Subject: Wheel-legged robot for field surveys

Hello,

We survey pasture and rough trial plots, and ordinary rovers ground their bellies on stones or tilt our instruments. We need a wheel-legged field robot: four driven wheels on powered legs that raise, lower and level the body. We expect to take 20 a year.

It should weigh no more than 12 kg and carry 2 kg of instruments, placed anywhere along its top, at any body height. It must fit within 700 mm by 450 mm in plan. The belly should move between 100 mm and 250 mm above the ground. On slopes up to 20 degrees, in any direction, the body should stay level, and the robot must climb them loaded. On flat ground we want 1.5 m/s.

One charge should last 1.5 hours at a mean draw of 100 W. Our chargers are for 22.2 V lithium packs, and we change packs in the field without tools. It works in dry weather, but wet grass, mud and dust will reach the legs and wheels.

It must carry our stereo depth camera, looking forward: 124 x 29 x 26 mm, with two M4 threads 95 mm apart in its back. It must also hold our computer, 92 x 64 x 28 mm, with M3 threads on a 76 x 50 mm pattern.

People will walk beside it. They need an emergency stop to ISO 13850 that works with a flat hand, survives a 200 N slap and cuts power to all drives. Somebody in front should be able to read its state from lights.

The builder is a small machining and assembly shop. It can't have moulds or dies made for this, and one fitter assembles each robot with hand tools.

Regards,
Field survey group

# The design

**Keeping the wheels under the body**

The slope sets the leg's travel. If the wheels stand about 411 mm apart lengthwise and 310 mm across, the diagonal is 515 mm, and a level body on 20 degrees needs 515 x tan 20 = 187 mm between the longest and shortest leg. The belly range alone asks for 150 mm.

My list of pieces adds up to about 13.5 kg, over the limit, so I size for 15.5 kg with payload: 38 N on each wheel. The hips don't lift the wheels, hub drives and part of the shins, about 4 kg, so each hip lifts 28 N with the payload in the middle.

The simplest leg is one swinging arm. With tyres of 83 mm radius, its axle must lie 75 to 225 mm below the hip. An arm of 230 mm does that, but its wheel wanders 170 mm fore and aft. That drags tyres and eats the 700 mm length. A driven knee would cure it with four more drives of roughly 1 kg each, which the mass can't bear.

I choose a four-bar leg with one motor: a thigh of 153 mm, a shin of 155 mm from knee to axle with a 30 mm heel behind the knee, and a passive rocker of 130 mm from heel to body. As the thigh swings from 13 to 63 degrees below level, the axle moves 220 mm up and down and drifts only about 15 mm. Hips 396 mm apart leave 17 mm between the front and rear heels in the deepest crouch. The cable loops share that room, so I will watch them on the first build. Their reach in that crouch is still to be worked out, and their ties must move if they touch.

**What a hip must hold**

At middle height the axle moves 0.24 m per radian of thigh, so the hip holds 28 x 0.24 = 6.7 N m. In the deepest crouch it moves 0.39 m per radian: 10.9 N m. A frameless motor of 70 x 18 mm gives 1.25 N m, and one planetary stage of 12, 48 and 108 teeth gives 10:1. At 95% efficiency that is 11.9 N m rated and 24.7 N m peak. Half the stack would give about 5.9 N m, too little even at middle height. A second gear stage would allow a smaller motor, but at 25:1 even a rotor cut to 0.4 of the length would feel 2.5 times as heavy at the leg, and the leg would hit stones harder. The price of my choice is a drive 62.5 mm long, which leaves 43 mm between a pair.

At peak, each planet puts 2.6 / 3 / 0.003 = 290 N on the sun's teeth. On 7 mm of face at module 0.5, with a form factor of about 0.3, that is 275 MPa, so sun and planets are case-hardened 16MnCr5. The ring gear and carrier are 42CrMo4. A crossed roller bearing carries the output, because one 5 mm wide row takes load and tilt together.

The drive hangs in a sintered nylon mount, which joins ring, lug and tabs without tooling. Nylon creeps under screws and holds heat in. So every screw in the mount clamps a steel bush, and two gap pads carry the case's heat to the rails. Four tab screws at 1.7 kN, friction 0.2 and a 52 mm radius hold 70 N m, well above the peak.

**A drive inside each wheel**

Motors in the body would need belts or chains past two moving joints. I put a 58 mm drive in a barrel at the shin's end, which reaches into the rim. Its bearing lies 5 mm from the tyre's middle plane, so upright wheel load hardly tilts it, though side forces in a turn do. A motor of 0.25 N m and a 7:1 stage give 1.7 N m rated and 4.7 N m peak. With rolling resistance of a tenth of the weight, a 20 degree climb needs 66 N in all, or 1.4 N m a wheel. Skid steering needs no extra axes: at a friction of 1 an evenly loaded tyre passes at most 38 x 0.083 = 3.2 N m, under the peak.

Lip seals close both outputs, the rear covers are set in sealant, and the driver boards inside are coated. Each stator plugs into its board by pins, so no loose lead lies near a rotor.

The links are milled 6061, since twenty robots need only 80 of each. The pivots are hardened 8 mm pins in lined bushes that need no grease in mud. All three pivots of a leg have the same 27 mm stack, so one pin serves them all.

**An open frame that people can reach into**

Slotted 15 mm rails form a box of 515 x 150 x 115 mm. A folded or welded box would be stiff, but it would fix where instruments go; slots take an M3 nut anywhere along the top, slid in from the rear with the tail cover off. The rails are only sawn, and brackets join them. Nose, tail and the ears' shells are sintered nylon.

The camera sits on a plate across the front posts, behind a slot in the nose. The computer stands on the tray. Two 4 Ah packs lie across the middle under hook-and-loop straps. A pack is 96 mm long; it slides 17 mm toward the middle and lifts out between the top rails, however the legs stand. Two ears with white lamps face forward.

Current runs through a 40 A fuse for each pack and one 80 A relay to a distribution board on each side, with a fuse for every drive. The wheel cable follows the rocker, loops at the heel and runs along the shin. The free loop is 115 mm long where full stretch needs 98 mm.

The stop button's head stands 27 mm proud of the tail. It opens the relay's coil circuit, and drivers that lose power short their motors. The legs then sink on to rubber buffers, at an estimated 0.6 m/s, still to be tested.

**Building it**

Nuts go into the slots first, since the frame and its end covers close the rails' ends. Lower rails and posts are joined on a flat table, then the loaded tray goes in and is plugged up. The hips are set on the lower rails and the upper rails come down on them, which presses the heat pads. Ears, camera and covers follow, then legs, wheels and packs. For service, one nut frees a wheel; six screws at the hip and one at the rocker's lug free a leg, apart from its cable.

**Check against the brief**

- Mass, 12 kg: missed. About 13.5 kg by estimate; the four hip drives with their mounts are the largest share. Smaller hip motors can't hold the body, so I must ask the buyer: will 13.5 kg do, plus brakes and springs?
- 2 kg anywhere on top, at any height: missed at the ends. In the middle a hip holds 10.9 against 11.9 N m in the deepest crouch; with the load over one end, the nearer pair needs 34 x 0.39 = 13.3 N m each, so the body must stand higher. Climbing in the deepest crouch adds about 2 N m on one pair of legs, over the rating, so the body must rise for climbs. Each hip needs a helper spring of 5 N m in that crouch: 13.3 + 2 - 11.9 = 3.4 N m for the load, and 1.6 N m for up to 1.6 kg of brakes and springs on the body. The springs' form and place are still to be worked out.
- Plan size: met. 376 mm wide, and at most 600 mm long over the stop button and tyres.
- Belly, 100 to 250 mm: met, 82 to 302 mm.
- Level on 20 degrees: met in travel, 187 of 220 mm.
- Climbing 20 degrees: met in torque as drawn, 1.4 of 1.7 N m; grip is to be tested. With 1.6 kg of brakes and springs it takes 1.5 N m, so the rolling resistance, which I assumed, must be measured on pasture before their mass is settled.
- 1.5 m/s: met, 220 rpm on 83 mm is 1.9 m/s.
- 1.5 hours at 100 W: met with new packs, 178 Wh against 150; packs that have lost a sixth of their capacity fall short and must be replaced. Holding the loaded body takes about 40 W at middle height and over 100 W in a full crouch, so long crouching shortens the run.
- 22.2 V packs, changed without tools: met. An instrument that covers the top above the packs must come off first, and ordinary screws would need a key. There, instruments go on with knurled screws that turn by hand; a set of eight M3 must come with each robot, and isn't in the model yet.
- Wet grass, mud and dust: to be tested. The boards in the open frame would not stand rain.
- Camera and computer: the computer is met, on four holes at 76 x 50 mm. The camera's two holes are 95 mm apart as asked, but it has no play in front: plate and camera take 2 + 26 = 28 mm, all the room inside the nose. The nose must be made deeper by at least its printing tolerance.
- Stop: the head suits a flat hand and all drives lose power. The cover behind the red head is dyed yellow, as ISO 13850 asks; in the nose's red it would hide the head. The stop is still missed in one point: there is only one relay, and if its contacts weld, the drives stay live. A second, in series, must cut the drives if the first one's contacts weld, and the controller must refuse to start while either is welded. The tray has no free place for it yet, and its leads and the check for a weld are still to be worked out. The rest of the standard is still to be assessed. For the 200 N slap, the panel's ribs reach 16 mm in from its face. A 60 mm wide strip over 110 mm then sees some 17 MPa, about a third of the nylon's strength; with ribs of 10 mm it would see some 40 MPa, close to that strength. The walls around it help, but this is to be tested.
- Lights: to be tested in sunlight. Two white lamps can tell states apart only by which is lit or how it blinks, and that code is still to be set.
- Shop: no moulds or dies, met. Hand tools alone, missed: pins, bushes and standoffs need a hand press, and each drive's clamp ring is faced on a lathe to fit. The survey group has to say whether the shop's own press and lathe may serve here.

Two weak spots remain. There is no holding brake: with the power off, the robot creeps at an estimated 0.14 m/s on a 10 degree slope, and faster on a steeper one. It could run into somebody, or trap a foot as it sinks: all eight drives need spring-closed brakes, whose room, mass and current are still to be worked out. They mustn't tip a raised body when they close at speed, which is to be tested. Balanced on two diagonal wheels, a hip holds 16 N m at middle height, for a short time only; in the deepest crouch it would need about 26 N m, over the peak of 24.7, and the leg would sink. The helper springs must be sized for this case too, with the brakes' mass counted in.

**Not yet safe to stop on a hill**

The model below has no brakes, helper springs or second relay yet. All three must be in it before any robot is released.

design.py (build123d, millimetres) builds the pieces and their assembly, and ends with product, the parts list, where each made piece names the folder of its shop programs. Its other words: bodies: what moves as one, the first standing still; joins: how the copies of a body hold; joints: a tree, each at 0 in the pose drawn; loops: pins that close a linkage; couples: gears, screws, belts and cables; rolls: how it runs on the floor; cables: drawn only; order: each copy with the way it comes from, and how far; show: about six seconds of the product at work; along: threaded on before the wire is fixed; carries: the load of its use; yearly: how many are made in a year; spec: the ratings, loads, sizes and flows of such a product; drives: what moves each axis; tools: tool points with their payload. Part 1 of 4:

FILE: design.py
"""Four-wheeled, wheel-legged field robot: a rail frame on four four-bar legs, each with a hip drive and a hub drive."""
from math import acos, asin, atan2, cos, degrees, dist, hypot, pi, radians, sin, tan
from types import SimpleNamespace as Sizes

from build123d import *


# ---- Frame. Body coordinates: x toward the nose, y to the left, z up, from the middle of the frame.
FRAME_L, FRAME_W, FRAME_H = 515, 150, 115
RAIL, RAIL_R, RAIL_CORE = 15, 1, 2.5  # 15 series slotted profile for M3 square nuts
SLOT_MOUTH, SLOT_LIP, SLOT_W, SLOT_STEP, SLOT_DEPTH, SLOT_FLOOR, SLOT_NUT_T = 3.4, 1.2, 5.7, 3.7, 4.6, 3, 2.4
RAIL_X, RAIL_Y, RAIL_Z = (FRAME_L - RAIL) / 2, (FRAME_W - RAIL) / 2, (FRAME_H - RAIL) / 2
CROSS_L, POST_L = FRAME_W - 2 * RAIL, FRAME_H - 2 * RAIL
BRACKET_LEG, BRACKET_W, BRACKET_HOLE = 15, 14, 9.5
WALL = 2.5  # covers, brackets and tabs
CLEAR = {2: 2.4, 2.5: 2.9, 3: 3.4, 4: 4.5}  # clearance holes
PITCH = {2: 0.4, 2.5: 0.45, 3: 0.5, 4: 0.7, 5: 0.8, 6: 1}
LEAD_IN, SEAT_PRESS, SEAT_BOND = 0.3, 0.005, 0.02  # shaft seats are k5; housing seats are so much over their ring, for retaining compound
PIN_FIT = 0.02  # a pin that is pressed in is so much over its hole, and one that slips in so much under it

# ---- Leg linkage: hip A, knee B, shin pin C, body pivot D, axle E; u runs from the hip toward its end of the robot, v up.
HIP_X, THIGH_L, SHIN_L, HEEL_L, PIVOT_L, PIVOT_ANGLE = 198, 153, 155, 30, 61, 18
THIGH_ANGLE, SHIN_ANGLE, THIGH_RANGE = 34, 30, (13, 63)  # below level
TYRE_R = 83


def polar(r, angle, start=(0, 0)):
    return start[0] + r * cos(radians(angle)), start[1] + r * sin(radians(angle))


A, B, D = (0, 0), polar(THIGH_L, 180 + THIGH_ANGLE), polar(PIVOT_L, 180 - PIVOT_ANGLE)
C, E = polar(-HEEL_L, -SHIN_ANGLE, B), polar(SHIN_L, -SHIN_ANGLE, B)
ROCKER_L, ROCKER_ANGLE = dist(C, D), degrees(atan2(C[1] - D[1], C[0] - D[0]))
HIP_Z = TYRE_R - E[1]
HIP_OUT, ROCKER_OUT, THIGH_OUT, SHIN_OUT, WHEEL_OUT = 84, 90, 90, 105, 154  # from the body's middle plane

THIGH_T, THIGH_ROOT_R, THIGH_END_R, WINDOW_R = 14, 22.5, 10, 1.6
THIGH_DIAMONDS = [(29, 45, 59, 13.5), (73, 84.5, 94.5, 9.5), (106.5, 115.5, 123.5, 6.5)]  # start, widest place, end, half width
THIGH_TRIANGLES = [((18, 15.5), (24, 5), (34.5, 14.2)), ((56, 12.2), (64, 3), (73, 10.8)), ((94.5, 8.8), (100, 2.2), (105.5, 8))]
THIGH_SPOT, THIGH_SPOT_D, THIGH_MARK_X, THIGH_MARK_D, THIGH_MARK_DEPTH = (128, 5), 3, 17, 1.5, 3
HUB_SCREW_R, HUB_SCREWS, HUB_SINK_D, HUB_SINK = 12, 6, 6, 6.5
HUB_D, HUB_PILOT_D, HUB_PILOT_H, HUB_PIN_DEPTH = 45, 10, 3, 4.5
HUB_SEAM, HUB_SEAM_W, HUB_SEAM_DEPTH = 3, 0.5, 0.3  # a groove round the hub, so far behind the thigh
DOWEL_D, DOWEL_L, DOWEL_R, DOWEL_DEPTH = 3, 16, 18, 6
LINK_T, LINK_END_R, ROCKER_BOWS = 11, 10.5, (23.5, 17)
BUFFER, BUFFER_FLAT, BUFFER_ANGLE = (13, LINK_T, 5), 8, 85  # on a flat under the rocker's upper eye
ROCKER_TIES, SHIN_TIES, TIE_HOLE, TIE_INSET, TIE_RECESS = (-29, -3), (-15, 16), 3.2, 4, 1.2  # degrees along the bow; mm from the knee
HEEL_LOOP = (16, 18)  # the cable's slack: degrees along the bow, and how far it stands off there
SHIN_DIAMONDS = [(19, 27, 37, 6.5), (48, 63, 81, 12)]
SHIN_TRIANGLES = [((33, 11), (42.5, 2.5), (54, 13.5)), ((73, 15.5), (86, 4), (96, 18))]
BARREL_R, BARREL_WALL, BARREL_BLEND, BARREL_EDGE, BARREL_PLAY, PRINT_PLAY = 31.5, 3, 14, 2, 0.2, 0.6
POCKET_X, POCKET_W, POCKET_DEPTH, POCKET_R = 101, 22, 8, 3.5  # in the shin's inner face, for the wheel drive's plug
CHANNEL_W, CHANNEL_DEPTH, CHANNEL_FORK, CHANNEL_MOUTH = 6, 4.5, (106, 0), (96, 30)
PIVOT_D, PIVOT_SEAT, PIVOT_BUSH_L, FLANGE_D, FLANGE_T, SEAT_LEAD = 8, 10, 5.5, 15, 1, 0.5  # flanged composite bush, ISO 3547: seat H7, pin f7
PIVOT_PRESS, PIVOT_GRIP, PIVOT_HEAD_T, PIVOT_THREAD, PIVOT_FLOAT, PIVOT_WASHER_T = 0.025, 10.5, 1.5, 9, 0.1, 1
PIVOT_STACK = THIGH_T + LINK_T + 2 * FLANGE_T  # from the pin's head to its washer, at all three pivots
HEEL_BOSS_D, HEEL_BOSS = 20, SHIN_OUT - ROCKER_OUT - LINK_T - FLANGE_T
BUSH_D, BUSH_L, BUSH_FLANGE_D, BUSH_FLANGE_T, BUSH_SINK, BUSH_BOND = 13, THIGH_T, 18, 2, 1.5, 0.1  # in the mount's lug
MOUNT_D, MOUNT_FACE, MOUNT_DEPTH, MOUNT_WINDOW, MOUNT_SINK = 84, 4.5, 38, 60, 2
TAB_W, TAB_T, TAB_SCREW, LUG_T, LUG_R, LUG_ROOT_R = 42, 3.5, 14.5, 13.5, 11, 33
TAB_Z = FRAME_W / 2 - HIP_OUT
SCREW_BUSH_D, SCREW_BUSH_BORE, SCREW_BUSH_RIM, SCREW_BUSH_RIM_T = 5.5, 3.2, 7.5, 0.5  # under every screw of the nylon mount
TAB_FOOT_D, TAB_FOOT_T, TAB_LIFT, TAB_WASHER_D, TAB_WASHER_T = 10, 1.5, 0.3, 7, 0.5  # the feet of the tab bushes hold the nylon off the rail
TAB_BACK, TAB_FACE = TAB_Z + TAB_LIFT, TAB_Z + TAB_LIFT + TAB_T
HEAT_PAD = (18, 5, 14)  # between a hip drive and each of its two rails

# ---- Drives. z runs outward along the axis; both sizes share these levels, but magnet, board and cover lie further back by a size's "longer"
# The hip's 18 mm stack holds the body at every height; with it the drive reaches further into the frame than a flat one would
HIP = Sizes(name="Hip", motor_d=70, stack=18, longer=10, winding=5, gap_d=51, rotor_bore=40, rim=2, pin_r=30, planet=48, ring_d=62, well_d=42, face=3.5, sink=6.5, pin_head=3.5,
            sun="Hip sun shaft", roller_bore=40, torque=(1.25, 2.6), ohms=0.46, bus_amps=10, fuse_amps=15)
WHEEL = Sizes(name="Wheel", motor_d=50, stack=8, longer=0, winding=4, gap_d=35, rotor_bore=26, rim=1.6, pin_r=21, planet=30, ring_d=43, well_d=32, face=-3.5, sink=2.6, pin_head=2.5,
              sun="Sun shaft", roller_bore=30, torque=(0.25, 0.7), ohms=0.84, bus_amps=7.5, fuse_amps=10)
MODULE, SUN_TEETH, SHIFT, BACKLASH, PRESSURE_ANGLE, EFFICIENCY = 0.5, 12, 0.3, 0.03, 20, 0.95
CASE_WALL, AIR_GAP, SLOTS, POLES, FIT, BOND, RING_FLOAT = 4, 0.6, 18, 20, 0.04, 0.05, 0.1
for size in (HIP, WHEEL):
    size.case_d, size.ring, size.orbit = size.motor_d + 2 * CASE_WALL, SUN_TEETH + 2 * size.planet, MODULE * (SUN_TEETH + size.planet) / 2
    size.ratio, size.screw_r, size.cover_screw_r = 1 + size.ring / SUN_TEETH, size.motor_d / 2, (size.motor_d + CASE_WALL) / 2
    size.board_d = size.motor_d - 2
Z_CASE, Z_RING, Z_FLOOR, Z_WELL, Z_WEB, Z_STACK, Z_LIP, Z_BOSS, Z_CUP, Z_SHAFT, Z_HUB = -7.5, -8.5, -16.5, -18.5, -20.5, -25.5, -29.5, -30.5, -31, -35.5, -37.5
Z_BOARD, Z_BACK, Z_COVER, Z_ROOF, Z_END = -40.5, -44, -46, -47.5, -49
MOUNT_ANGLES, PLATE_ANGLES, KEY_ANGLES, COVER_ANGLES, PLANET_ANGLES = (10, 50, 130, 170, 210, 330), (30, 150, 240, 300), (90, 270), (30, 150, 270), (30, 150, 270)
CASE_THREAD, COVER_THREAD, BOARD_THREAD, DRILL_PAST, BOARD_DRILL_PAST, SCALLOP_W = 7, 5.5, 5, 2, 0.8, 4.6
COVER_SPIGOT, COVER_RECESS_D, COVER_RECESS = 1.5, 28, 0.3
KEY_D, KEY_L, KEY_PLAY = 3, 8, 0.5  # the ring gear's two keys end below its face, so that the clamp ring lies on the gear alone
Z_KEY = Z_RING - KEY_PLAY - KEY_L
GEAR_W, PLANET_BOSS_D, PLANET_BOSS, PLATE_T, PLATE_RIM, PLATE_HOLE = 7, 10, 0.4, 1.5, 4, 10
PIN_D, CAGE_D, PIN_END_D, PIN_SEAT_D, PIN_HEAD_D = 3.998, 7.01, 3, 4.5, 5.5  # needle cage K4x7x7: pin 4 h5, bore 7 G6
SHAFT_D, SHAFT_END_D, KNURL, ROTOR_BEARING_D, ROTOR_BEARING_W, BOSS_D, BOSS_LIP_D = 5, 4.5, 0.09, 13, 4, 18, 11  # bearing 695
ROTOR_SEAT, ROTOR_WALL, ROTOR_OVER, ROTOR_SPACER_D, MAGNET_D, MAGNET_T, MAGNET_BOSS_D = ROTOR_BEARING_D + SEAT_BOND, 2.5, 2, 7.4, 6, 2.5, 10
BOARD_T, BOARD_SCREW_R, BOARD_BOSS_D = 1.6, 19.5, 5.5
PHASE = Sizes(name="Phase socket", pin=1.5, hole=2.4, angles=(190, 250, 330))  # the stator's pins plug into sockets in the board
SENSOR = Sizes(name="Sensor socket", pin=0.8, hole=1.4, angles=(286, 294))  # those of its thermistor
PIN_SOCKET_L, PIN_SOCKET_RIM, PIN_REACH = 5.5, 0.5, 3.5
# A pin in the case's wall keys the stator, and two dowels take the cover 1 mm before the stator's pins meet their sockets: these then stand within 0.3 of each other, and catch within 0.6
GUIDE_D, GUIDE_L, GUIDE_PLAY, GUIDE_LEAD, GUIDE_ANGLES, STATOR_KEY_L, KEYWAY = 2, 10, 0.1, 0.2, (0, 210), 5, (2.05, 1.2)
INLET, INLET_INSET, INLET_PROUD, INLET_DEPTH, PLUG_L, LEAD_D = (14, 5.3), 4.5, 1, 5, 11, 5  # XT30 (2+2), right-angle socket and straight plug
INLET_PINS = [(-4.5, 0, 1.9), (0.5, 0, 1.9), (4.6, -1, 0.8), (4.6, 1, 0.8)]  # plus, minus and the CAN pair: x, y, hole
CONTACT_DS, CONTACT_L, INLET_PLAY = (2, 2, 0.6, 0.6), 4, 0.15  # the four contacts grip the plug; its nose has this play all round in the shroud
NOTCH_W, NOTCH_DEPTH, Z_INLET = INLET[0] + 0.2, 2, Z_BOARD - BOARD_T - INLET[1] / 2
ROLLER_W, ROLLER_H, ROLLER_LIP, ROLLER_RING, ROLLER_SHOULDER = 5, 5.5, 1.5, 2.5, 2  # crossed roller bearings RAU4005 in the hip and RAU3005 in the wheel
ROLLER_RELIEF, ROLLER_NIP, NIP_BAND = 0.15, 0.04, 0.01  # their seats end short of their rings, so that the screws clamp the rings
Z_CARRIER, Z_ROLLER = -ROLLER_LIP - ROLLER_RELIEF, -ROLLER_LIP - ROLLER_W
for size in (HIP, WHEEL):
    size.roller_d = size.roller_bore + 2 * ROLLER_H
    size.shoulder_d, size.lip_d = size.roller_bore + 2 * ROLLER_SHOULDER, size.roller_d - 2 * ROLLER_SHOULDER
HIP_SEAL_D, AXLE_SEAL_D, SEAL_W, SEAL_PRESS = 52, 40, 4, 0.2  # lip seals G45x52x4 and G30x40x4
# The wheel's bearing (C0 2.14 kN, rollers on 34.7) takes the tilt of a skid turn on two wheels, 5 N m, with a static safety of 5, and a knock of 400 N across the tread
AXLE_END_D, AXLE_SCREW_R, AXLE_SCREW_ANGLES, AXLE_PIN_PLAY = 8, 9, (90, 210, 330), 0.1
Z_HUB_FLANGE, Z_SEAL, Z_NOSE, Z_HEX, Z_SOCKET, Z_AXLE_SCREW, Z_RIM, Z_NUT, Z_TIP = 0.5, 1, 5, 6, 11.3, 12, 16, 20.5, 31.5
NOSE_D, NOSE_FOOT_D, SEAL_BORE, HEX_AF, HEX_TURN = 43, 44, 30, 24, 30

# ---- Wheel, about the tyre's middle plane
Z_TYRE, RIM_R, RIM_WALL, RIM_LIP_R, RIM_HALF, RIM_LIP, RIM_HUB_R, SPOKES, SPOKE_W, SPOKE_ANGLE = 1, 58, 2.5, 61.5, 31, 3, 21, 6, 15, 8
RIM_BOSS_D, RIM_BOSS, RIM_STEP, RIM_STEP_DEPTH = 17, 2.5, 2.5, 1.5
TYRE_HALF, CROWN_R, SHOULDER_R, TYRE_WALL, TREAD_PITCHES = 33, 77, 69, 2.5, 15
SIDEWALL_R, SIDEWALL_GROOVE = 65.5, 0.6  # a moulded line round the crest of each sidewall
KNOBS = [(0, 0, 7.5, 7.5, 45), (17.5, 0, 7.5, 7, 40), (8.5, 0.5, 7.5, 7, 40), (24, 0.35, 10, 4.5, 35), (24, 0.7, 10, 4.5, -35)]  # from the middle, phase, length, width, twist

# ---- Covers and ears
COVER_DEPTH, COVER_FLAT, COVER_TIP_W, COVER_EDGE, COVER_TAB = 30.5, 16, 144, 2, [(-14.5, 44), (-2.5, 31), (0, 21)]
CAMERA_SLOT, CAMERA_BEVEL, CAMERA, CAMERA_SCREWS, CAMERA_PLATE = (117, 17.5), 0.8, (26, 124, 29), 95, (2, 148, 24)
CAMERA_EYES = [(-47.5, 13), (-12, 13), (9.5, 15), (47.5, 13)]
TAIL_DEPTH, TAIL_TIP_W, TAIL_CORNER = 22, 112, 20
STOP_D, STOP_THREAD, STOP_DEPTH, STOP_TABS = 16, 9.5, 34, [(4.4, 6.7), (4.4, -6.7)]  # in the middle of the tail cover, with its whole head proud for a flat hand (ISO 13850)
SWITCH_AT, SWITCH_D, SWITCH_THREAD, SWITCH_DEPTH, SWITCH_TABS = (-36, 30), 12, 12, 23, [(2.5, 0), (-2.5, 0)]
NUT_PANEL = 2  # the switches' nuts are drawn behind a panel so thick
PANEL_T, RIB_H, RIB_PITCH = 3.5, 16, 34  # they take a slap on the stop button
EAR_Y, EAR_HALF, EAR_H, EAR_WAIST, EAR_WINDOW, EAR_FOOT, EAR_FOOT_H = 47, 21.5, 58.5, 26, 18, 27, 13.5
EAR_BACK, EAR_WALL, EAR_LENS, LENS_T, LAMP, LAMP_Z, EAR_LEAD_Z = -4, 1.3, 2.5, 2, (14, 30, 1), 33, 16

# ---- Tray and electrics
TRAY_L, TRAY_W, TRAY_T, TRAY_SCREWS = 300, 149, 2, (-120, -24, 140)
TRAY_Z = -POST_L / 2 + TRAY_T
PACK, PACK_X, PACK_Y, PACK_SLIDE, PAD_T, STRAP_PITCH, STRAP_W, STRAP_T = (60, 96, 48), (-61, 14), -20, 17, 2, 52, 16, 1.2
STRAP_YS = [PACK_Y + s * STRAP_PITCH / 2 for s in (1, -1)]
# A distribution board on each side. Its four branches feed, from the rear: wheel, hip, hip, wheel
BUS_BOARD, BUS_BOARD_AT, BRANCH_SIZES, BRANCH_X, BRANCH_PITCH, CLINCH_D, CLINCH_L = (86, 36), (91, 52), (WHEEL, HIP, HIP, WHEEL), -33, 18.5, 4.2, 6
BRANCH_XS, SOCKET_WALL, SOCKET_DEPTH, SOCKET_LEG = [BRANCH_X + k * BRANCH_PITCH for k in range(len(BRANCH_SIZES))], 0.7, 5, 1
FEED = Sizes(name="Feed", body=(15.5, 8.2, 8), grip=12, hole=4.5, pins=[(-3.6, 0), (3.6, 0)], turn=-90, at=[(37, 2.5)])  # XT60
BRANCH = Sizes(name="Branch", body=(10.2, 5.2, 8), grip=8, hole=1.8, pins=[(-2.5, 0), (2.5, 0)], turn=0, at=[(x, 3) for x in BRANCH_XS])  # XT30
SIGNAL = Sizes(name="Signal", body=(12.4, 5.8, 7), grip=3, hole=1, pins=[(2.5 * (k - 1.5), 0) for k in range(4)], turn=-90, at=[(x, -10.5) for x in (-39, -31, -23, -7, 1)])  # JST XH
BLADE = Sizes(name="Fuse", body=(16, 6.7, 7.4), hole=1.8, pins=[(a * 4.96, b * 1.7) for a in (1, -1) for b in (1, -1)], turn=0, at=[(x, 13) for x in BRANCH_XS])  # for mini blade fuses, ISO 8820-3
DRIVE_FUSE, FUSE_BLADE, FUSE_BLADE_PITCH, SOCKETS = (10.9, 3.8, 8.8), (2.8, 0.8, 7), 8.1, (FEED, BRANCH, SIGNAL, BLADE)
BUS_SCREWS = [(x + BRANCH_PITCH / 2, y) for x, y in BRANCH.at[::2]] + [(x, SIGNAL.at[0][1] + SIGNAL.pins[1][0]) for x in (-15, FEED.at[0][0])]
COMPUTER, COMPUTER_X, COMPUTER_SCREWS, STANDOFF_L, CONTROLLER = (92, 64, 28), 100, (76, 50), 8, (86, 60)
PLUG_PITCH, PLUG_HOLE, POWER_PLUGS = 3.96, 1.7, [(-37, 4), (37, -2)]  # JST VH: battery in, 5 V out
PLUG_POLES = (2, 3)  # the outlet's middle pin is free, so that the battery's plug can't bridge its poles
RELAY, RELAY_AT, FUSE, FUSE_AT, RECEIVER, RECEIVER_AT, FOOT_T, FOOT_REACH = (28, 28, 25), (-126, 26), (22, 44, 18), (-136, -27), (18, 30, 8), (-108, -30), 2, 5
BUS_Z, CAN_PAIR_D, LEAD_FORK = TRAY_Z - TRAY_T + CLINCH_L, 1.6, 22
TIE_W, TIE_T, TIE_TAIL_R, LEG_CABLE_D, LOOM_D, RIGHT_TIES, LEFT_TIES = 2.5, 1, 8, 5, 11, (-94, -21, 49, 152), (-45, 45, 85)
SIGNS = (1, -1)
UP, DOWN = (Align.CENTER, Align.CENTER, Align.MIN), (Align.CENTER, Align.CENTER, Align.MAX)


# ---- Sketches that several pieces share
def outline(section):
    """(radius, z) corners of a turned section given as (diameter, z) or (diameter, z, chamfer)."""
    points, out = [Vector(p[0] / 2, p[1]) for p in section], []
    for k, p in enumerate(points):
        if len(section[k]) > 2:
            out += [p + (points[j % len(points)] - p).normalized() * section[k][2] for j in (k - 1, k + 1)]
        else:
            out.append(p)
    return [(p.X, p.Y) for p in out]


def turned(section):
    return Plane.XZ * Face(Wire.make_polygon(outline(section)))


def ring_section(bore, outside, z0, z1, edge=None):
    broken = (edge,) if edge else ()
    return [(bore, z0), (outside, z0, *broken), (outside, z1, *broken), (bore, z1)]


def taper(x0, r0, x1, r1):
    """Two circles on the x axis and their tangents."""
    angle = degrees(acos((r0 - r1) / (x1 - x0)))
    a, b, c, d = polar(r0, angle, (x0, 0)), polar(r0, -angle, (x0, 0)), polar(r1, -angle, (x1, 0)), polar(r1, angle, (x1, 0))
    return Face(Wire([Edge.make_three_point_arc(a, (x0 - r0, 0), b), Edge.make_line(b, c), Edge.make_three_point_arc(c, (x1 + r1, 0), d), Edge.make_line(d, a)]))


def lattice(diamonds, triangles):
    """Diamond windows along a link, with pairs of triangles between them."""
    shapes = [[(a, 0), (m, -h), (b, 0), (m, h)] for a, m, b, h in diamonds] + [[(x, s * y) for x, y in corners][::s] for corners in triangles for s in (1, -1)]
    faces = [Face(Wire.make_polygon(corners)) for corners in shapes]
    return [face.fillet_2d(WINDOW_R, face.vertices()) for face in faces]


def gear_circles(teeth, shift, inner=False):
    """Root and tip radius; for the gaps of a ring gear, its tips and its roots."""
    below, above = (0.8, 1.25) if inner else (1.2, 1)
    return MODULE * (teeth / 2 + shift - below), MODULE * (teeth / 2 + shift + above)


def gear_teeth(teeth, shift, inner=False):
    """For each involute tooth, the points of its rising and its falling flank; the first tooth lies on +x."""
    pitch, slope = MODULE * teeth / 2, radians(PRESSURE_ANGLE)
    base, (low, high) = pitch * cos(slope), gear_circles(teeth, shift, inner)
    half = (MODULE * (pi / 2 + 2 * shift * tan(slope)) + (BACKLASH if inner else -BACKLASH)) / 2 / pitch
    turn = lambda r: degrees(half + tan(slope) - slope - tan(a := acos(min(base / r, 1))) + a)
    start = base if base - low > 0.15 else low
    radii = [low] * (start > low) + [start, (start + high) / 2, high]
    return [([polar(r, k * 360 / teeth - turn(r)) for r in radii], [polar(r, k * 360 / teeth + turn(r)) for r in radii[::-1]]) for k in range(teeth)]


def gear(teeth, shift, inner=False):
    flanks, edges = gear_teeth(teeth, shift, inner), []
    for k, (rise, fall) in enumerate(flanks):
        edges += [Edge.make_line(*rise[:2]), Edge.make_line(*fall[2:])] if len(rise) > 3 else []
        edges += [Edge.make_three_point_arc(*rise[-3:]), Edge.make_line(rise[-1], fall[0]), Edge.make_three_point_arc(*fall[:3]), Edge.make_line(fall[-1], flanks[(k + 1) % teeth][0][0])]
    return Face(Wire(edges))


def egg(half):
    """The ear's outline across y and z, at that half width."""
    inset = (EAR_HALF - half) * (0.45 if half >= EAR_WINDOW else 0) + (0 if half >= EAR_WINDOW else (EAR_HALF - EAR_WINDOW) * 0.45 + EAR_WINDOW - half)
    up, down = EAR_H - EAR_WAIST - inset, EAR_WAIST - inset
    side = [(0.7 * half, EAR_WAIST - 0.72 * down), (half, EAR_WAIST), (0.62 * half, EAR_WAIST + 0.74 * up)]
    return Plane.YZ * Face(Wire([Edge.make_spline([Vector(p) for p in [(0, EAR_WAIST - down), *side, (0, EAR_WAIST + up), *[(-y, z) for y, z in side[::-1]]]], periodic=True)]))


def circle_of(radius, angles, z=0):
    return [(*polar(radius, angle), z) for angle in angles]


def blind(d, depth, core, past=DRILL_PAST):
    """Section of a blind hole from z = 0 downward, tapped or reamed to that depth and drilled on at its core size."""
    return turned([(0, 0), (d, 0), (d, -depth), (core, -depth), (core, -depth - past), (0, -depth - past - 0.3 * core)])


def seat_hole(d, z0, z1, lead=SEAT_LEAD):
    """Section of a through hole with a lead-in at each end."""
    return turned([(0, z0), (d + 2 * lead, z0), (d, z0 + lead), (d, z1 - lead), (d + 2 * lead, z1), (0, z1)])


def holes(section, places):
    return [(place if isinstance(place, Location) else Pos(place)) * Solid.revolve(section, 360, Axis.Z) for place in places]


# ---- Frame
def rail_slots():
    top = RAIL / 2
    side = [(SLOT_MOUTH / 2, top + 1), (SLOT_MOUTH / 2, top - SLOT_LIP), (SLOT_W / 2, top - SLOT_LIP), (SLOT_W / 2, top - SLOT_STEP), (SLOT_FLOOR / 2, top - SLOT_DEPTH)]
    return [Rot(0, 0, 90 * k) * Face(Wire.make_polygon([(-x, y) for x, y in side] + side[::-1])) for k in range(4)]


def rail(length):
    with BuildPart() as part:
        with BuildSketch():
            RectangleRounded(RAIL, RAIL, RAIL_R)
            add(rail_slots(), mode=Mode.SUBTRACT)
            Circle(RAIL_CORE / 2, mode=Mode.SUBTRACT)
        extrude(amount=length / 2, both=True)
    return part.part


def make_long_rail():
    return rail(FRAME_L)


def make_cross_rail():
    return rail(CROSS_L)


def make_post():
    return rail(POST_L)


def make_corner_bracket():
    with BuildPart() as part:
        with BuildSketch():
            Polygon((0, 0), (BRACKET_LEG, 0), (BRACKET_LEG, WALL), (WALL, BRACKET_LEG), (0, BRACKET_LEG), align=None)
        extrude(amount=BRACKET_W / 2, both=True)
        with Locations((WALL, WALL)):
            Box(BRACKET_LEG, BRACKET_LEG, BRACKET_W - 3, align=(Align.MIN, Align.MIN, Align.CENTER), mode=Mode.SUBTRACT)
        with Locations(Pos(BRACKET_HOLE, 0) * Rot(90, 0, 0), Pos(0, BRACKET_HOLE) * Rot(0, 90, 0)):
            Cylinder(CLEAR[3] / 2, 2 * WALL, mode=Mode.SUBTRACT)
    return part.part


def foot_screws(size, at):
    return [(at[0], at[1] + s * (size[1] / 2 + FOOT_REACH)) for s in (1, -1)]


RAIL_SCREW_SPOTS = [(x, s * RAIL_Y) for x in TRAY_SCREWS for s in (1, -1)]
COMPUTER_SPOTS = [(COMPUTER_X + a * COMPUTER_SCREWS[0] / 2, b * COMPUTER_SCREWS[1] / 2) for a in (1, -1) for b in (1, -1)]
BUS_SPOTS = [(BUS_BOARD_AT[0] + x, s * BUS_BOARD_AT[1] + y) for s in SIGNS for x, y in BUS_SCREWS]
FOOT_SPOTS = foot_screws(RELAY, RELAY_AT) + foot_screws(FUSE, FUSE_AT)


def make_tray():
    with BuildPart() as part:
        with BuildSketch():
            RectangleRounded(TRAY_L, TRAY_W, 4)
            with Locations(*[(x + a * (PACK[0] / 2 + 1.5), y) for x in PACK_X for a in (1, -1) for y in STRAP_YS]):
                SlotOverall(STRAP_W + 4, 3, rotation=90, mode=Mode.SUBTRACT)
        extrude(amount=TRAY_T)
        chamfer(part.edges().filter_by(Plane.XY), LEAD_IN)
        with Locations(*RAIL_SCREW_SPOTS, *COMPUTER_SPOTS, *FOOT_SPOTS):
            Hole(CLEAR[3] / 2)
        with Locations(*BUS_SPOTS):
            Hole(CLINCH_D / 2)
    return part.part


def make_camera_plate():
    with BuildPart() as part:
        with BuildSketch():
            RectangleRounded(CAMERA_PLATE[1], CAMERA_PLATE[2], 3)
            with GridLocations(2 * RAIL_Y, 0, 2, 1):
                Circle(CLEAR[3] / 2, mode=Mode.SUBTRACT)
            with GridLocations(CAMERA_SCREWS, 0, 2, 1):
                Circle(CLEAR[4] / 2, mode=Mode.SUBTRACT)
            SlotOverall(24, 10, mode=Mode.SUBTRACT)  # for the USB plug
        extrude(amount=CAMERA_PLATE[0])
    return part.part


# ---- Covers and ears; x runs out from the frame's end
def nose_body(inset):
    depth, top, root, tip = COVER_DEPTH - inset, FRAME_H / 2 - inset, FRAME_W / 2 + WALL - inset, COVER_TIP_W / 2 - inset
    with BuildPart() as part:
        with BuildSketch(Plane.XZ):
            with Locations((0, COVER_FLAT), (0, -COVER_FLAT)):
                Ellipse(depth, top - COVER_FLAT)
            Rectangle(2 * depth, 2 * COVER_FLAT)
        extrude(amount=FRAME_W, both=True)
        with BuildSketch():
            Polygon((0, -root), (COVER_DEPTH + 1, -tip), (COVER_DEPTH + 1, tip), (0, root), align=None)
        extrude(amount=FRAME_H, both=True, mode=Mode.INTERSECT)
        if not inset:
            fillet([e for e in part.edges() if abs(e.center().Y) > tip - 1 and e.center().X > 1], COVER_EDGE)
    return part.part


def tail_body(inset):
    root, tip = FRAME_W / 2 + WALL - inset, TAIL_TIP_W / 2 - inset / 2
    with BuildPart() as part:
        with BuildSketch() as plan:
            Polygon((0, -root), (1, -root), (TAIL_DEPTH - inset, -tip), (TAIL_DEPTH - inset, tip), (1, root), (0, root), align=None)
            fillet(plan.vertices().group_by(Axis.X)[-1], TAIL_CORNER - inset)
        extrude(amount=FRAME_H / 2 - inset, both=True)
    return part.part


def cover_shell(body):
    outer, room = body(0), body(WALL)
    with BuildPart() as part:
        add(outer)
        add(room, mode=Mode.SUBTRACT)
        with BuildSketch(Plane.XZ.offset(FRAME_W / 2), Plane.XZ.offset(-FRAME_W / 2 - WALL)) as tabs:
            Polygon((0, FRAME_H / 2), (COVER_TAB[0][0], FRAME_H / 2), *COVER_TAB, align=None)
            fillet(tabs.vertices().group_by(Axis.X)[0], COVER_EDGE)
            fillet(tabs.vertices().sort_by_distance(COVER_TAB[1])[0], 10)
            with Locations((-RAIL / 2, RAIL_Z)):
                Circle(CLEAR[3] / 2, mode=Mode.SUBTRACT)
            mirror(about=Plane.XZ)
        extrude(amount=WALL)
    return part.part


def make_nose_cover():
    shell = cover_shell(nose_body)
    with BuildPart() as part:
        add(shell)
        with BuildSketch(Plane.YZ.offset(COVER_DEPTH)):
            SlotOverall(*CAMERA_SLOT)
        extrude(amount=-2 * WALL, mode=Mode.SUBTRACT)
        chamfer(part.faces().filter_by(Axis.X).sort_by(Axis.X)[-1].inner_wires()[0].edges(), CAMERA_BEVEL)
    return part.part


def make_tail_cover():
    shell, within = cover_shell(tail_body), tail_body(WALL / 2)
    with BuildPart() as part:
        with Locations(Plane.YZ.offset(TAIL_DEPTH)):
            Box(FRAME_W, FRAME_H, PANEL_T, align=DOWN)
            with GridLocations(RIB_PITCH, 0, 2, 1):
                Box(WALL, FRAME_H, RIB_H, align=DOWN)
        add(within, mode=Mode.INTERSECT)
        add(shell)
        with Locations(Plane.YZ.offset(TAIL_DEPTH)):
            Hole((STOP_D + PRINT_PLAY / 2) / 2, 2 * WALL)
            with Locations(SWITCH_AT):
                Hole((SWITCH_D + PRINT_PLAY / 2) / 2, 2 * WALL)
    return part.part


def make_ear_frame():
    with BuildPart() as part:
        with BuildSketch(Plane.YZ):
            with BuildLine():
                Polyline((0, 0), (EAR_FOOT, 0), (EAR_FOOT, WALL))
                RadiusArc((EAR_FOOT, WALL), (EAR_HALF - 1, EAR_FOOT_H), 14)
                Polyline((EAR_HALF - 1, EAR_FOOT_H), (0, EAR_FOOT_H), (0, 0))
            make_face()
            mirror(about=Plane.YZ)
        extrude(amount=RAIL / 2, both=True)
        extrude(Pos(RAIL / 2 - WALL, 0, 0.2) * egg(EAR_HALF), WALL, dir=(1, 0, 0))
        extrude(egg(EAR_WINDOW + PRINT_PLAY / 2), RAIL, both=True, mode=Mode.SUBTRACT)
        with Locations((0, RAIL_Y - EAR_Y, WALL), (0, EAR_Y - RAIL_Y, WALL)):
            Cylinder(3.2, EAR_FOOT_H, align=UP, mode=Mode.SUBTRACT)
            Cylinder(CLEAR[3] / 2, WALL, align=DOWN, mode=Mode.SUBTRACT)
    return part.part


def make_ear_back():
    with BuildPart() as part:
        extrude(Pos(EAR_BACK, 0, 0) * egg(EAR_HALF - 0.5), RAIL / 2 - WALL - EAR_BACK, dir=(1, 0, 0))
        Box(2 * RAIL, 2 * EAR_FOOT, 2 * EAR_FOOT_H + PRINT_PLAY, mode=Mode.SUBTRACT)
        extrude(Pos(EAR_BACK, 0, 0) * egg(EAR_WINDOW), RAIL / 2 - EAR_BACK, dir=(1, 0, 0))
        extrude(Pos(EAR_LENS, 0, 0) * egg(EAR_WINDOW - EAR_WALL), RAIL, dir=(1, 0, 0), mode=Mode.SUBTRACT)
        extrude(Pos(EAR_BACK + EAR_WALL, 0, 0) * egg(EAR_WINDOW - 2 * EAR_WALL), RAIL, dir=(1, 0, 0), mode=Mode.SUBTRACT)
        with Locations(Pos(EAR_BACK, 0, EAR_LEAD_Z) * Rot(0, 90, 0)):
            Cylinder(1.6, 4, mode=Mode.SUBTRACT)  # for the lamp's lead
        with GridLocations(0, 2 * (RAIL_Y - EAR_Y), 1, 2):
            Cylinder(1.5, EAR_H, align=UP, mode=Mode.SUBTRACT)  # the key's way to the ear's two screws
    return part.part


def make_ear_lens():
    with BuildPart() as part:
        extrude(Plane.YZ.to_local_coords(egg(EAR_WINDOW - EAR_WALL - PRINT_PLAY / 2)), LENS_T, dir=(0, 0, 1))
    return part.part


# ---- Leg
TAB_SPOTS = [(a * TAB_SCREW, t * RAIL_Z) for t in SIGNS for a in SIGNS]


def make_hip_mount_a():
    """Front right and rear left: seen from outside, the lug points to the left."""
    with BuildPart() as part:
        revolve(turned([(0, MOUNT_FACE), (MOUNT_D, MOUNT_FACE, 1), (MOUNT_D, -MOUNT_DEPTH), (0, -MOUNT_DEPTH)]))
        extrude(Pos(0, 0, MOUNT_FACE) * Rot(0, 0, 180 - PIVOT_ANGLE) * taper(-LUG_R, LUG_ROOT_R, PIVOT_L, LUG_R), LUG_T, dir=(0, 0, -1))
        with BuildSketch(Plane.XY.offset(TAB_BACK)):
            RectangleRounded(TAB_W, FRAME_H - 1, 2)
        extrude(amount=TAB_T)
        with Locations(*[Pos(*p, TAB_Z) * Rot(180, 0, 0) for p in TAB_SPOTS]):
            CounterBoreHole(SCREW_BUSH_D / 2, (TAB_FOOT_D + PRINT_PLAY) / 2, TAB_FOOT_T, TAB_FACE - TAB_Z)
        with Locations((0, 0, TAB_BACK)):
            Box(TAB_W, POST_L - PRINT_PLAY, RAIL + TAB_LIFT, align=DOWN)  # lies between the rails, and takes the leg's moment to them
            Box(HEAT_PAD[0] + 2, FRAME_H, RAIL + TAB_LIFT, align=DOWN, mode=Mode.SUBTRACT)  # windows for the two heat pads
        with BuildPart():  # the root of each tab
            revolve(turned([(0, TAB_FACE), (MOUNT_D + 7, TAB_FACE), (MOUNT_D - 1, TAB_FACE + 5), (0, TAB_FACE + 5)]))
            Box(TAB_W - 2, FRAME_H, 2 * MOUNT_DEPTH, mode=Mode.INTERSECT)
        bore = HIP.case_d + PRINT_PLAY
        revolve(turned([(0, MOUNT_FACE), (MOUNT_WINDOW, MOUNT_FACE), (MOUNT_WINDOW, 0), (bore, 0), (bore, 1 - MOUNT_DEPTH), (bore + 2, -MOUNT_DEPTH), (0, -MOUNT_DEPTH)]), mode=Mode.SUBTRACT)
        with Locations(*circle_of(HIP.screw_r, MOUNT_ANGLES, MOUNT_FACE)):
            CounterBoreHole(SCREW_BUSH_D / 2, (SCREW_BUSH_RIM + PRINT_PLAY) / 2, MOUNT_SINK, MOUNT_FACE)
        with Locations((*D, MOUNT_FACE)):
            CounterBoreHole((BUSH_D + BUSH_BOND) / 2, (BUSH_FLANGE_D + PRINT_PLAY) / 2, BUSH_SINK, LUG_T)
    return part.part


def make_hip_mount_b():
    other = make_hip_mount_a()
    with BuildPart() as part:
        mirror(other, about=Plane.YZ)
    return part.part


THIGH_LEAN = degrees(asin((THIGH_ROOT_R - THIGH_END_R) / THIGH_L))
THIGH_MARK = Rot(0, 0, -THIGH_LEAN) * Pos(THIGH_MARK_X, THIGH_ROOT_R, THIGH_T / 2) * Rot(-90, 0, 0)  # a small blind hole in one edge, near the root


def make_thigh():
    with BuildPart() as part:
        extrude(taper(0, THIGH_ROOT_R, THIGH_L, THIGH_END_R), THIGH_T, dir=(0, 0, 1))
        extrude(lattice(THIGH_DIAMONDS, THIGH_TRIANGLES), THIGH_T, dir=(0, 0, 1), mode=Mode.SUBTRACT)
        chamfer(part.edges().filter_by(Plane.XY), LEAD_IN)
        with Locations((0, 0, THIGH_T)):
            Hole(HUB_PILOT_D / 2)
            with PolarLocations(HUB_SCREW_R, HUB_SCREWS):
                CounterBoreHole(CLEAR[3] / 2, HUB_SINK_D / 2, HUB_SINK)
        with Locations(THIGH_SPOT, (THIGH_SPOT[0], -THIGH_SPOT[1])):
            Hole(THIGH_SPOT_D / 2)
        add(holes(seat_hole(PIVOT_D, 0, THIGH_T), [(THIGH_L, 0)]), mode=Mode.SUBTRACT)
        add(holes(blind(DOWEL_D + PIN_FIT, DOWEL_DEPTH, DOWEL_D - 0.2, 0.5), [Pos(-DOWEL_R, 0) * Rot(180, 0, 0)]), mode=Mode.SUBTRACT)
        with Locations(THIGH_MARK):
            Hole(THIGH_MARK_D / 2, THIGH_MARK_DEPTH)
    return part.part


def bow(rise):
    """Centre and radius of the arc from D to C that rises so far toward -y."""
    radius = (ROCKER_L ** 2 / 4 + rise ** 2) / 2 / rise
    return (ROCKER_L / 2, radius - rise), radius


def on_bow(angle, out):
    """A point so far outside the rocker's back, that many degrees from its middle."""
    centre, radius = bow(ROCKER_BOWS[0])
    return polar(radius + LINK_END_R + out, angle - 90, centre)


def make_rocker():
    """Alike on both faces, so that it is turned over for the other hand."""
    with BuildPart() as part:
        with BuildSketch():
            with BuildLine():
                ends = []
                for rise, side in zip(ROCKER_BOWS, (1, -1)):
                    centre, radius = bow(rise)
                    half = degrees(atan2(ROCKER_L / 2, centre[1]))
                    ends.append([polar(radius + side * LINK_END_R, angle - 90, centre) for angle in (-half, 0, half)])
                    ThreePointArc(*ends[-1])
                ThreePointArc(ends[0][0], polar(LINK_END_R, 140), ends[1][0])
                ThreePointArc(ends[0][2], polar(LINK_END_R, 40, (ROCKER_L, 0)), ends[1][2])
            make_face()
            with PolarLocations(BUFFER_FLAT, 1, BUFFER_ANGLE):
                Rectangle(BUFFER[2], 2 * BUFFER[0], align=(Align.MIN, Align.CENTER), mode=Mode.SUBTRACT)
        extrude(amount=LINK_T / 2, both=True)
        chamfer(part.edges().filter_by(Plane.XY), LEAD_IN)
        for d, x, lead in ((PIVOT_SEAT, 0, FLANGE_T), (PIVOT_D, ROCKER_L, SEAT_LEAD)):
            add(holes(seat_hole(d, -LINK_T / 2, LINK_T / 2, lead), [(x, 0)]), mode=Mode.SUBTRACT)
        with Locations(*[on_bow(angle, -TIE_INSET) for angle in ROCKER_TIES]):
            Hole(TIE_HOLE / 2)
    return part.part


def make_buffer():
    with BuildPart() as part:
        with BuildSketch():
            RectangleRounded(*BUFFER[:2], 1)
        extrude(amount=BUFFER[2])
    return part.part


def shin_edge(x):
    """Half the shin's width at x from the knee."""
    lean = (BARREL_R - LINK_END_R) / (SHIN_L + HEEL_L)
    return (LINK_END_R + lean * (x + HEEL_L)) / (1 - lean ** 2) ** 0.5


BARREL_SEAT = WHEEL_OUT + WHEEL.face - SHIN_OUT
BARREL_TOP, BARREL_BORE, BLEND_FROM = BARREL_SEAT + BARREL_WALL, WHEEL.case_d + BARREL_PLAY, BARREL_R + 0.1
BARREL_SCREWS = [polar(WHEEL.screw_r, angle + 90, (SHIN_L, 0)) for angle in MOUNT_ANGLES]
SHIN_TIE_SPOTS = [(x, s * (shin_edge(x) - TIE_INSET)) for x in SHIN_TIES for s in SIGNS]


def make_shin():
    blade, foot, root = taper(-HEEL_L, LINK_END_R, SHIN_L, BARREL_R), BLEND_FROM + BARREL_BLEND, LINK_T / 2
    with BuildPart() as part:
        extrude(blade, LINK_T, dir=(0, 0, 1))
        extrude(lattice(SHIN_DIAMONDS, SHIN_TRIANGLES), LINK_T, dir=(0, 0, 1), mode=Mode.SUBTRACT)
        chamfer(part.edges().filter_by(Plane.XY), LEAD_IN)
        with BuildPart():  # the barrel and its blend, within the blade's outline
            extrude(Pos(0, 0, root) * blade, BARREL_TOP - root, dir=(0, 0, 1))
            with BuildSketch(Plane.XZ.shift_origin((SHIN_L, 0, 0))) as waste:
                Polygon((BLEND_FROM, LINK_T), (2 * SHIN_L, LINK_T), (2 * SHIN_L, BARREL_TOP), (BLEND_FROM - BARREL_EDGE, BARREL_TOP), (BLEND_FROM, BARREL_TOP - BARREL_EDGE), align=None)
                fillet(waste.vertices().sort_by_distance((BLEND_FROM, LINK_T))[0], BARREL_BLEND)
            revolve(axis=Axis((SHIN_L, 0, 0), (0, 0, 1)), mode=Mode.SUBTRACT)
            with Locations((SHIN_L, 0)):
                Cylinder(foot, BARREL_TOP, align=UP, mode=Mode.INTERSECT)
        with Locations((-HEEL_L, 0)):
            Cylinder(HEEL_BOSS_D / 2, HEEL_BOSS, align=DOWN)
        chamfer(part.edges().group_by(Axis.Z)[0], LEAD_IN)
        add(holes(turned([(0, 0), (BARREL_BORE + 2 * SEAT_LEAD, 0), (BARREL_BORE, SEAT_LEAD), (BARREL_BORE, BARREL_SEAT), (NOSE_FOOT_D, BARREL_SEAT), (NOSE_FOOT_D, BARREL_TOP), (0, BARREL_TOP)]), [(SHIN_L, 0)]), mode=Mode.SUBTRACT)
        with Locations(*BARREL_SCREWS):
            Hole(CLEAR[3] / 2)
        for x, z in ((0, 0), (-HEEL_L, -HEEL_BOSS)):
            add(holes(seat_hole(PIVOT_SEAT, z, LINK_T, FLANGE_T), [(x, 0)]), mode=Mode.SUBTRACT)
        with BuildSketch(), Locations((POCKET_X, 0)):
            RectangleRounded(SHIN_L - POCKET_X, POCKET_W, POCKET_R, align=(Align.MIN, Align.CENTER))
        extrude(amount=POCKET_DEPTH, mode=Mode.SUBTRACT)
        with BuildSketch():  # the cable's channel forks to either edge, so that one shin serves both hands
            for end in (CHANNEL_MOUTH, (CHANNEL_MOUTH[0], -CHANNEL_MOUTH[1])):
                SlotCenterPoint(((end[0] + CHANNEL_FORK[0]) / 2, end[1] / 2), end, CHANNEL_W)
        extrude(amount=CHANNEL_DEPTH, mode=Mode.SUBTRACT)
        with Locations(*SHIN_TIE_SPOTS):
            Hole(TIE_HOLE / 2)
        with Locations(*[(x, s * shin_edge(x)) for x in SHIN_TIES for s in SIGNS]):
            Box(TIE_HOLE - 0.2, 2 * TIE_INSET, 2 * TIE_RECESS, mode=Mode.SUBTRACT)
    return part.part


def pivot_pin_section():
    seat, journal, end = PIVOT_D + PIVOT_PRESS, PIVOT_D - PIN_FIT, PIVOT_STACK + PIVOT_FLOAT
    return [(0, end), (journal, end, LEAD_IN), (journal, PIVOT_GRIP), (seat, PIVOT_GRIP), (seat, 0, 0.4), (FLANGE_D, 0), (FLANGE_D, -PIVOT_HEAD_T, 0.5), (0, -PIVOT_HEAD_T)]


def make_pivot_pin():
    """Pressed in from behind up to its head. An M5 screw holds a washer on its end, and that leaves the link its end float"""
    with BuildPart() as part:
        revolve(turned(pivot_pin_section()))
        add(holes(blind(5, PIVOT_THREAD, 5 - PITCH[5]), [(0, 0, PIVOT_STACK + PIVOT_FLOAT)]), mode=Mode.SUBTRACT)
    return part.part


def screw_bush_section():
    seat = SCREW_BUSH_D - BOND
    return [(SCREW_BUSH_BORE, SCREW_BUSH_RIM_T), (SCREW_BUSH_RIM, SCREW_BUSH_RIM_T), (SCREW_BUSH_RIM, 0), (seat, 0), (seat, -TAB_T, 0.2), (SCREW_BUSH_BORE, -TAB_T)]


def make_screw_bush():
    """The screw clamps it, and not the nylon of the mount's flange. It reaches on into the drive's front plate, as a dowel"""
    with BuildPart() as part:
        revolve(turned(screw_bush_section()))
    return part.part


def tab_bush_section():
    seat, top = SCREW_BUSH_D - BOND, TAB_FACE - TAB_Z
    return [(SCREW_BUSH_BORE, 0), (TAB_FOOT_D, 0), (TAB_FOOT_D, TAB_FOOT_T), (seat, TAB_FOOT_T), (seat, top, 0.2), (SCREW_BUSH_BORE, top)]


def make_tab_bush():
    """Its foot bridges the rail's slot and bears on 45 mm2, 38 MPa under a screw's 1.7 kN; screw and washer clamp its other end, and not the nylon.
    A mount's four hold 70 N m by friction, against the hip's peak of 24.7"""
    with BuildPart() as part:
        revolve(turned(tab_bush_section()))
    return part.part


def lug_bush_section():
    return [(PIVOT_D, 0), (BUSH_FLANGE_D, 0, LEAD_IN), (BUSH_FLANGE_D, -BUSH_FLANGE_T), (BUSH_D, -BUSH_FLANGE_T), (BUSH_D, -BUSH_L, LEAD_IN), (PIVOT_D, -BUSH_L, SEAT_LEAD)]


def make_lug_bush():
    """Holds the rocker's pin, and spreads its load on the nylon; its flange and the pin's head shut it in."""
    with BuildPart() as part:
        revolve(turned(lug_bush_section()))
    return part.part


# ---- Drives
def case_section(size):
    stack_bore, winding_bore, web, wall = size.motor_d + BOND, size.motor_d - 2 * size.rim + 2, size.well_d + 4, Z_STACK + size.winding + 1
    return [(ROTOR_SEAT, Z_WELL, LEAD_IN), (size.well_d, Z_WELL), (size.well_d, Z_FLOOR), (size.ring_d, Z_FLOOR), (size.ring_d, Z_CASE, LEAD_IN), (size.case_d, Z_CASE, LEAD_IN),
            (size.case_d, Z_BACK - size.longer, LEAD_IN), (stack_bore, Z_BACK - size.longer, LEAD_IN), (stack_bore, Z_STACK), (winding_bore, Z_STACK), (winding_bore, wall), *[(web, wall), (web, Z_WEB)] * (wall > Z_WEB),
            (BOSS_D, Z_WEB), (BOSS_D, Z_BOSS), (BOSS_LIP_D, Z_BOSS), (BOSS_LIP_D, Z_LIP), (ROTOR_SEAT, Z_LIP)]


def stator_key_seat(size):
    """On the case's outside, half way along the stack; z points outward."""
    return Pos(0, size.case_d / 2, Z_STACK - size.stack / 2) * Rot(-90, 0, 0)


def case(size):
    with BuildPart() as part:
        revolve(turned(case_section(size)))
        for d, angles in ((3, MOUNT_ANGLES), (2.5, PLATE_ANGLES)):
            add(holes(blind(d, CASE_THREAD, d - PITCH[d]), circle_of(size.screw_r, angles, Z_CASE)), mode=Mode.SUBTRACT)
        add(holes(blind(2, COVER_THREAD, 2 - PITCH[2]), [Pos(p) * Rot(180, 0, 0) for p in circle_of(size.cover_screw_r, COVER_ANGLES, Z_BACK - size.longer)]), mode=Mode.SUBTRACT)
        with Locations(*circle_of(size.ring_d / 2, KEY_ANGLES, Z_CASE)):
            Cylinder(KEY_D / 2, Z_CASE - Z_KEY, align=DOWN, mode=Mode.SUBTRACT)
        with Locations((0, size.cover_screw_r, Z_BACK - size.longer)):
            Box(NOTCH_W, 3 * CASE_WALL, 2 * NOTCH_DEPTH, mode=Mode.SUBTRACT)
        add(holes(blind(GUIDE_D + SEAT_BOND, GUIDE_L / 2, GUIDE_D - 0.2, 0.5), [Pos(p) * Rot(180, 0, 0) for p in circle_of(size.cover_screw_r, GUIDE_ANGLES, Z_BACK - size.longer)]), mode=Mode.SUBTRACT)
        with Locations(stator_key_seat(size)):
            Hole((GUIDE_D + SEAT_BOND) / 2, STATOR_KEY_L)
    return part.part


def make_hip_case():
    return case(HIP)


def make_wheel_case():
    return case(WHEEL)


def roller_seat(size):
    """A front plate's back, from its rim: the recess for the clamp ring, then the bearing's seat and lip."""
    back = Z_ROLLER + ROLLER_RELIEF
    return [(size.case_d, Z_CASE, LEAD_IN), (size.ring_d, Z_CASE, LEAD_IN), (size.ring_d, back), (size.roller_d, back, LEAD_IN), (size.roller_d, -ROLLER_LIP), (size.lip_d, -ROLLER_LIP)]

def hip_front_section():
    floor = HIP.face - SEAL_W
    return [(HIP.lip_d, floor), (HIP_SEAL_D, floor), (HIP_SEAL_D, HIP.face, 0.5), (HIP.case_d, HIP.face, 0.5), *roller_seat(HIP)]


def wheel_front_section():
    pilot = NOSE_FOOT_D - FIT
    return [(WHEEL.lip_d, Z_SEAL), (AXLE_SEAL_D, Z_SEAL), (AXLE_SEAL_D, Z_NOSE, LEAD_IN), (NOSE_D, Z_NOSE, LEAD_IN), (NOSE_D, Z_SEAL), (pilot, 0), (pilot, WHEEL.face), (WHEEL.case_d, WHEEL.face, LEAD_IN), *roller_seat(WHEEL)]


def front_plate(size, section):
    with BuildPart() as part:
        revolve(turned(section))
        with Locations(*circle_of(size.screw_r, MOUNT_ANGLES, size.face)):
            Hole(CLEAR[3] / 2)
        with Locations(*circle_of(size.screw_r, PLATE_ANGLES, size.face)):
            CounterBoreHole(CLEAR[2.5] / 2, 2.5, size.sink)
    return part.part


BUSH_REACH = TAB_T - (MOUNT_FACE - MOUNT_SINK)  # of the mount's screw bushes, into the front plate


def make_hip_front_plate():
    plate = front_plate(HIP, hip_front_section())
    with BuildPart() as part:
        add(plate)
        with Locations(*circle_of(HIP.screw_r, MOUNT_ANGLES, HIP.face)):
            Hole(SCREW_BUSH_D / 2, BUSH_REACH)
    return part.part


def make_wheel_front_plate():
    return front_plate(WHEEL, wheel_front_section())


def cover_section(size):
    spigot = size.motor_d - FIT
    return [(0, Z_END), (size.case_d, Z_END, 0.5), (size.case_d, Z_BACK), (spigot, Z_BACK), (spigot, Z_BACK + 1, LEAD_IN), (0, Z_BACK + 1)]


def drive_cover(size):
    """A closed cup. With the case's notch it frames the drive socket; notch and spigot are set in sealant."""
    with BuildPart() as part:
        revolve(turned(cover_section(size)))
        with BuildSketch(Plane.XY.offset(Z_ROOF)) as room:  # three ribs carry the board and take its heat
            Circle(size.motor_d / 2 - COVER_SPIGOT)
            for angle in COVER_ANGLES:
                with Locations(Rot(0, 0, angle) * Pos(BOARD_SCREW_R + size.motor_d / 4, 0)):
                    SlotCenterToCenter(size.motor_d / 2, BOARD_BOSS_D, mode=Mode.SUBTRACT)
            fillet([v for v in room.vertices() if abs(hypot(v.X, v.Y) - size.motor_d / 2 + COVER_SPIGOT) < 0.01 and abs(v.Y) > 0.01], 1.6)
        extrude(amount=Z_BACK + 1 - Z_ROOF, mode=Mode.SUBTRACT)
        with Locations(*circle_of(BOARD_SCREW_R, COVER_ANGLES, Z_BACK + 1)):
            Cylinder(BOARD_BOSS_D / 2 - 0.25, Z_BOARD - BOARD_T - Z_BACK - 1, align=UP)
        add(holes(blind(2, BOARD_THREAD, 2 - PITCH[2], BOARD_DRILL_PAST), circle_of(BOARD_SCREW_R, COVER_ANGLES, Z_BOARD - BOARD_T)), mode=Mode.SUBTRACT)
        with Locations(*circle_of(size.cover_screw_r, COVER_ANGLES)):
            Hole(CLEAR[2] / 2, 2 * abs(Z_END))
        with Locations(*circle_of(size.cover_screw_r, GUIDE_ANGLES, Z_BACK)):
            CounterSinkHole((GUIDE_D + GUIDE_PLAY) / 2, (GUIDE_D + GUIDE_PLAY) / 2 + GUIDE_LEAD, Z_BACK - Z_END, 90)
        with BuildSketch(Plane.XY.offset(Z_END)), PolarLocations(size.cover_screw_r + CASE_WALL / 2, len(COVER_ANGLES), COVER_ANGLES[0]):
            SlotCenterToCenter(CASE_WALL, SCALLOP_W)
        extrude(amount=Z_COVER - Z_END, mode=Mode.SUBTRACT)
        with Locations((0, size.motor_d / 2, Z_ROOF)):
            Box(NOTCH_W, 3 * CASE_WALL, 2 * CASE_WALL, align=UP, mode=Mode.SUBTRACT)
        with Locations((0, 0, Z_END)):
            Cylinder(COVER_RECESS_D / 2, COVER_RECESS, align=UP, mode=Mode.SUBTRACT)
    return part.part


def make_hip_cover():
    return drive_cover(HIP)


def make_wheel_cover():
    return drive_cover(WHEEL)


def rotor_hub_section(size):
    seat, room, front = size.rotor_bore - FIT, size.rotor_bore - 2 * ROTOR_WALL, Z_STACK + ROTOR_OVER
    end, floor = Z_HUB - size.longer, Z_SHAFT - size.longer
    boss = [(MAGNET_BOSS_D, Z_HUB), (MAGNET_BOSS_D, end, LEAD_IN)] if size.longer else []
    return [(SHAFT_END_D, Z_CUP, LEAD_IN), (room, Z_CUP), (room, front + 1), (seat + 3, front + 1), (seat + 3, front), (seat, front),
            (seat, Z_HUB, 0.5), *boss, (MAGNET_D + 0.1, end), (MAGNET_D + 0.1, floor), (SHAFT_END_D, floor)]


def make_hip_rotor_hub():
    with BuildPart() as part:
        revolve(turned(rotor_hub_section(HIP)))
    return part.part


def make_wheel_rotor_hub():
    with BuildPart() as part:
        revolve(turned(rotor_hub_section(WHEEL)))
    return part.part


def sun_section(size):
    tip, seat, end, last = 2 * gear_circles(SUN_TEETH, SHIFT)[1], SHAFT_D + SEAT_PRESS, SHAFT_END_D + KNURL, Z_SHAFT - size.longer + 0.2
    return [(0, Z_RING - 0.5), (tip, Z_RING - 0.5), (tip, Z_WELL), (seat, Z_WELL), (seat, Z_CUP), (end, Z_CUP), (end, last, LEAD_IN), (0, last)]


def sun_shaft(size):
    """Its end has a straight knurl, DIN 82 RAA 0.5, which cuts into the whole length of the rotor hub's bore and is set in retaining compound.
    At peak torque the flanks bear 66 MPa in the hip (13.7 long) and 64 in the wheel (3.8 long)."""
    with BuildPart() as part:
        revolve(turned([(0, Z_WELL), *sun_section(size)[3:]]))
        extrude(Pos(0, 0, Z_WELL) * gear(SUN_TEETH, SHIFT), Z_RING - 0.5 - Z_WELL, dir=(0, 0, 1))
    return part.part


def make_hip_sun_shaft():
    return sun_shaft(HIP)


def make_sun_shaft():
    return sun_shaft(WHEEL)


def sleeve_section():
    return ring_section(SHAFT_D + 0.1, ROTOR_SPACER_D, 0, Z_WELL - Z_LIP - 2 * ROTOR_BEARING_W)


def make_bearing_sleeve():
    """Between the two inner rings, so that no press goes through the balls."""
    with BuildPart() as part:
        revolve(turned(sleeve_section()))
    return part.part


def rotor_spacer_section():
    return ring_section(SHAFT_D + 0.1, ROTOR_SPACER_D, 0, Z_LIP - Z_CUP)


def make_rotor_spacer():
    with BuildPart() as part:
        revolve(turned(rotor_spacer_section()))
    return part.part


def planet_section(size):
    tip, face, end = 2 * gear_circles(size.planet, -SHIFT)[1], GEAR_W / 2, GEAR_W / 2 + PLANET_BOSS
    return [(CAGE_D, end, LEAD_IN), (PLANET_BOSS_D, end), (PLANET_BOSS_D, face), (tip, face), (tip, -face), (PLANET_BOSS_D, -face), (PLANET_BOSS_D, -end), (CAGE_D, -end, LEAD_IN)]


def planet(size):
    with BuildPart() as part:
        extrude(gear(size.planet, -SHIFT), GEAR_W / 2, both=True)
        Cylinder(PLANET_BOSS_D / 2, GEAR_W + 2 * PLANET_BOSS)
        Hole(CAGE_D / 2)
        chamfer([e for e in part.edges().filter_by(GeomType.CIRCLE) if abs(e.radius - CAGE_D / 2) < 1e-6], LEAD_IN)
    return part.part


def make_hip_planet():
    return planet(HIP)


def make_wheel_planet():
    return planet(WHEEL)


def ring_gear_section(size):
    return ring_section(2 * gear_circles(size.ring, -SHIFT, True)[0], size.ring_d - RING_FLOAT, Z_FLOOR, Z_RING, LEAD_IN)


def ring_gear(size):
    with BuildPart() as part:
        revolve(turned(ring_section(0, size.ring_d - RING_FLOAT, Z_FLOOR, Z_RING, LEAD_IN)))
        extrude(Pos(0, 0, Z_FLOOR) * gear(size.ring, -SHIFT, True), Z_RING - Z_FLOOR, dir=(0, 0, 1), mode=Mode.SUBTRACT)
        with Locations(*circle_of(size.ring_d / 2, KEY_ANGLES, Z_RING)):
            Hole(KEY_D / 2)
    return part.part


def make_hip_ring_gear():
    return ring_gear(HIP)


def make_wheel_ring_gear():
    return ring_gear(WHEEL)
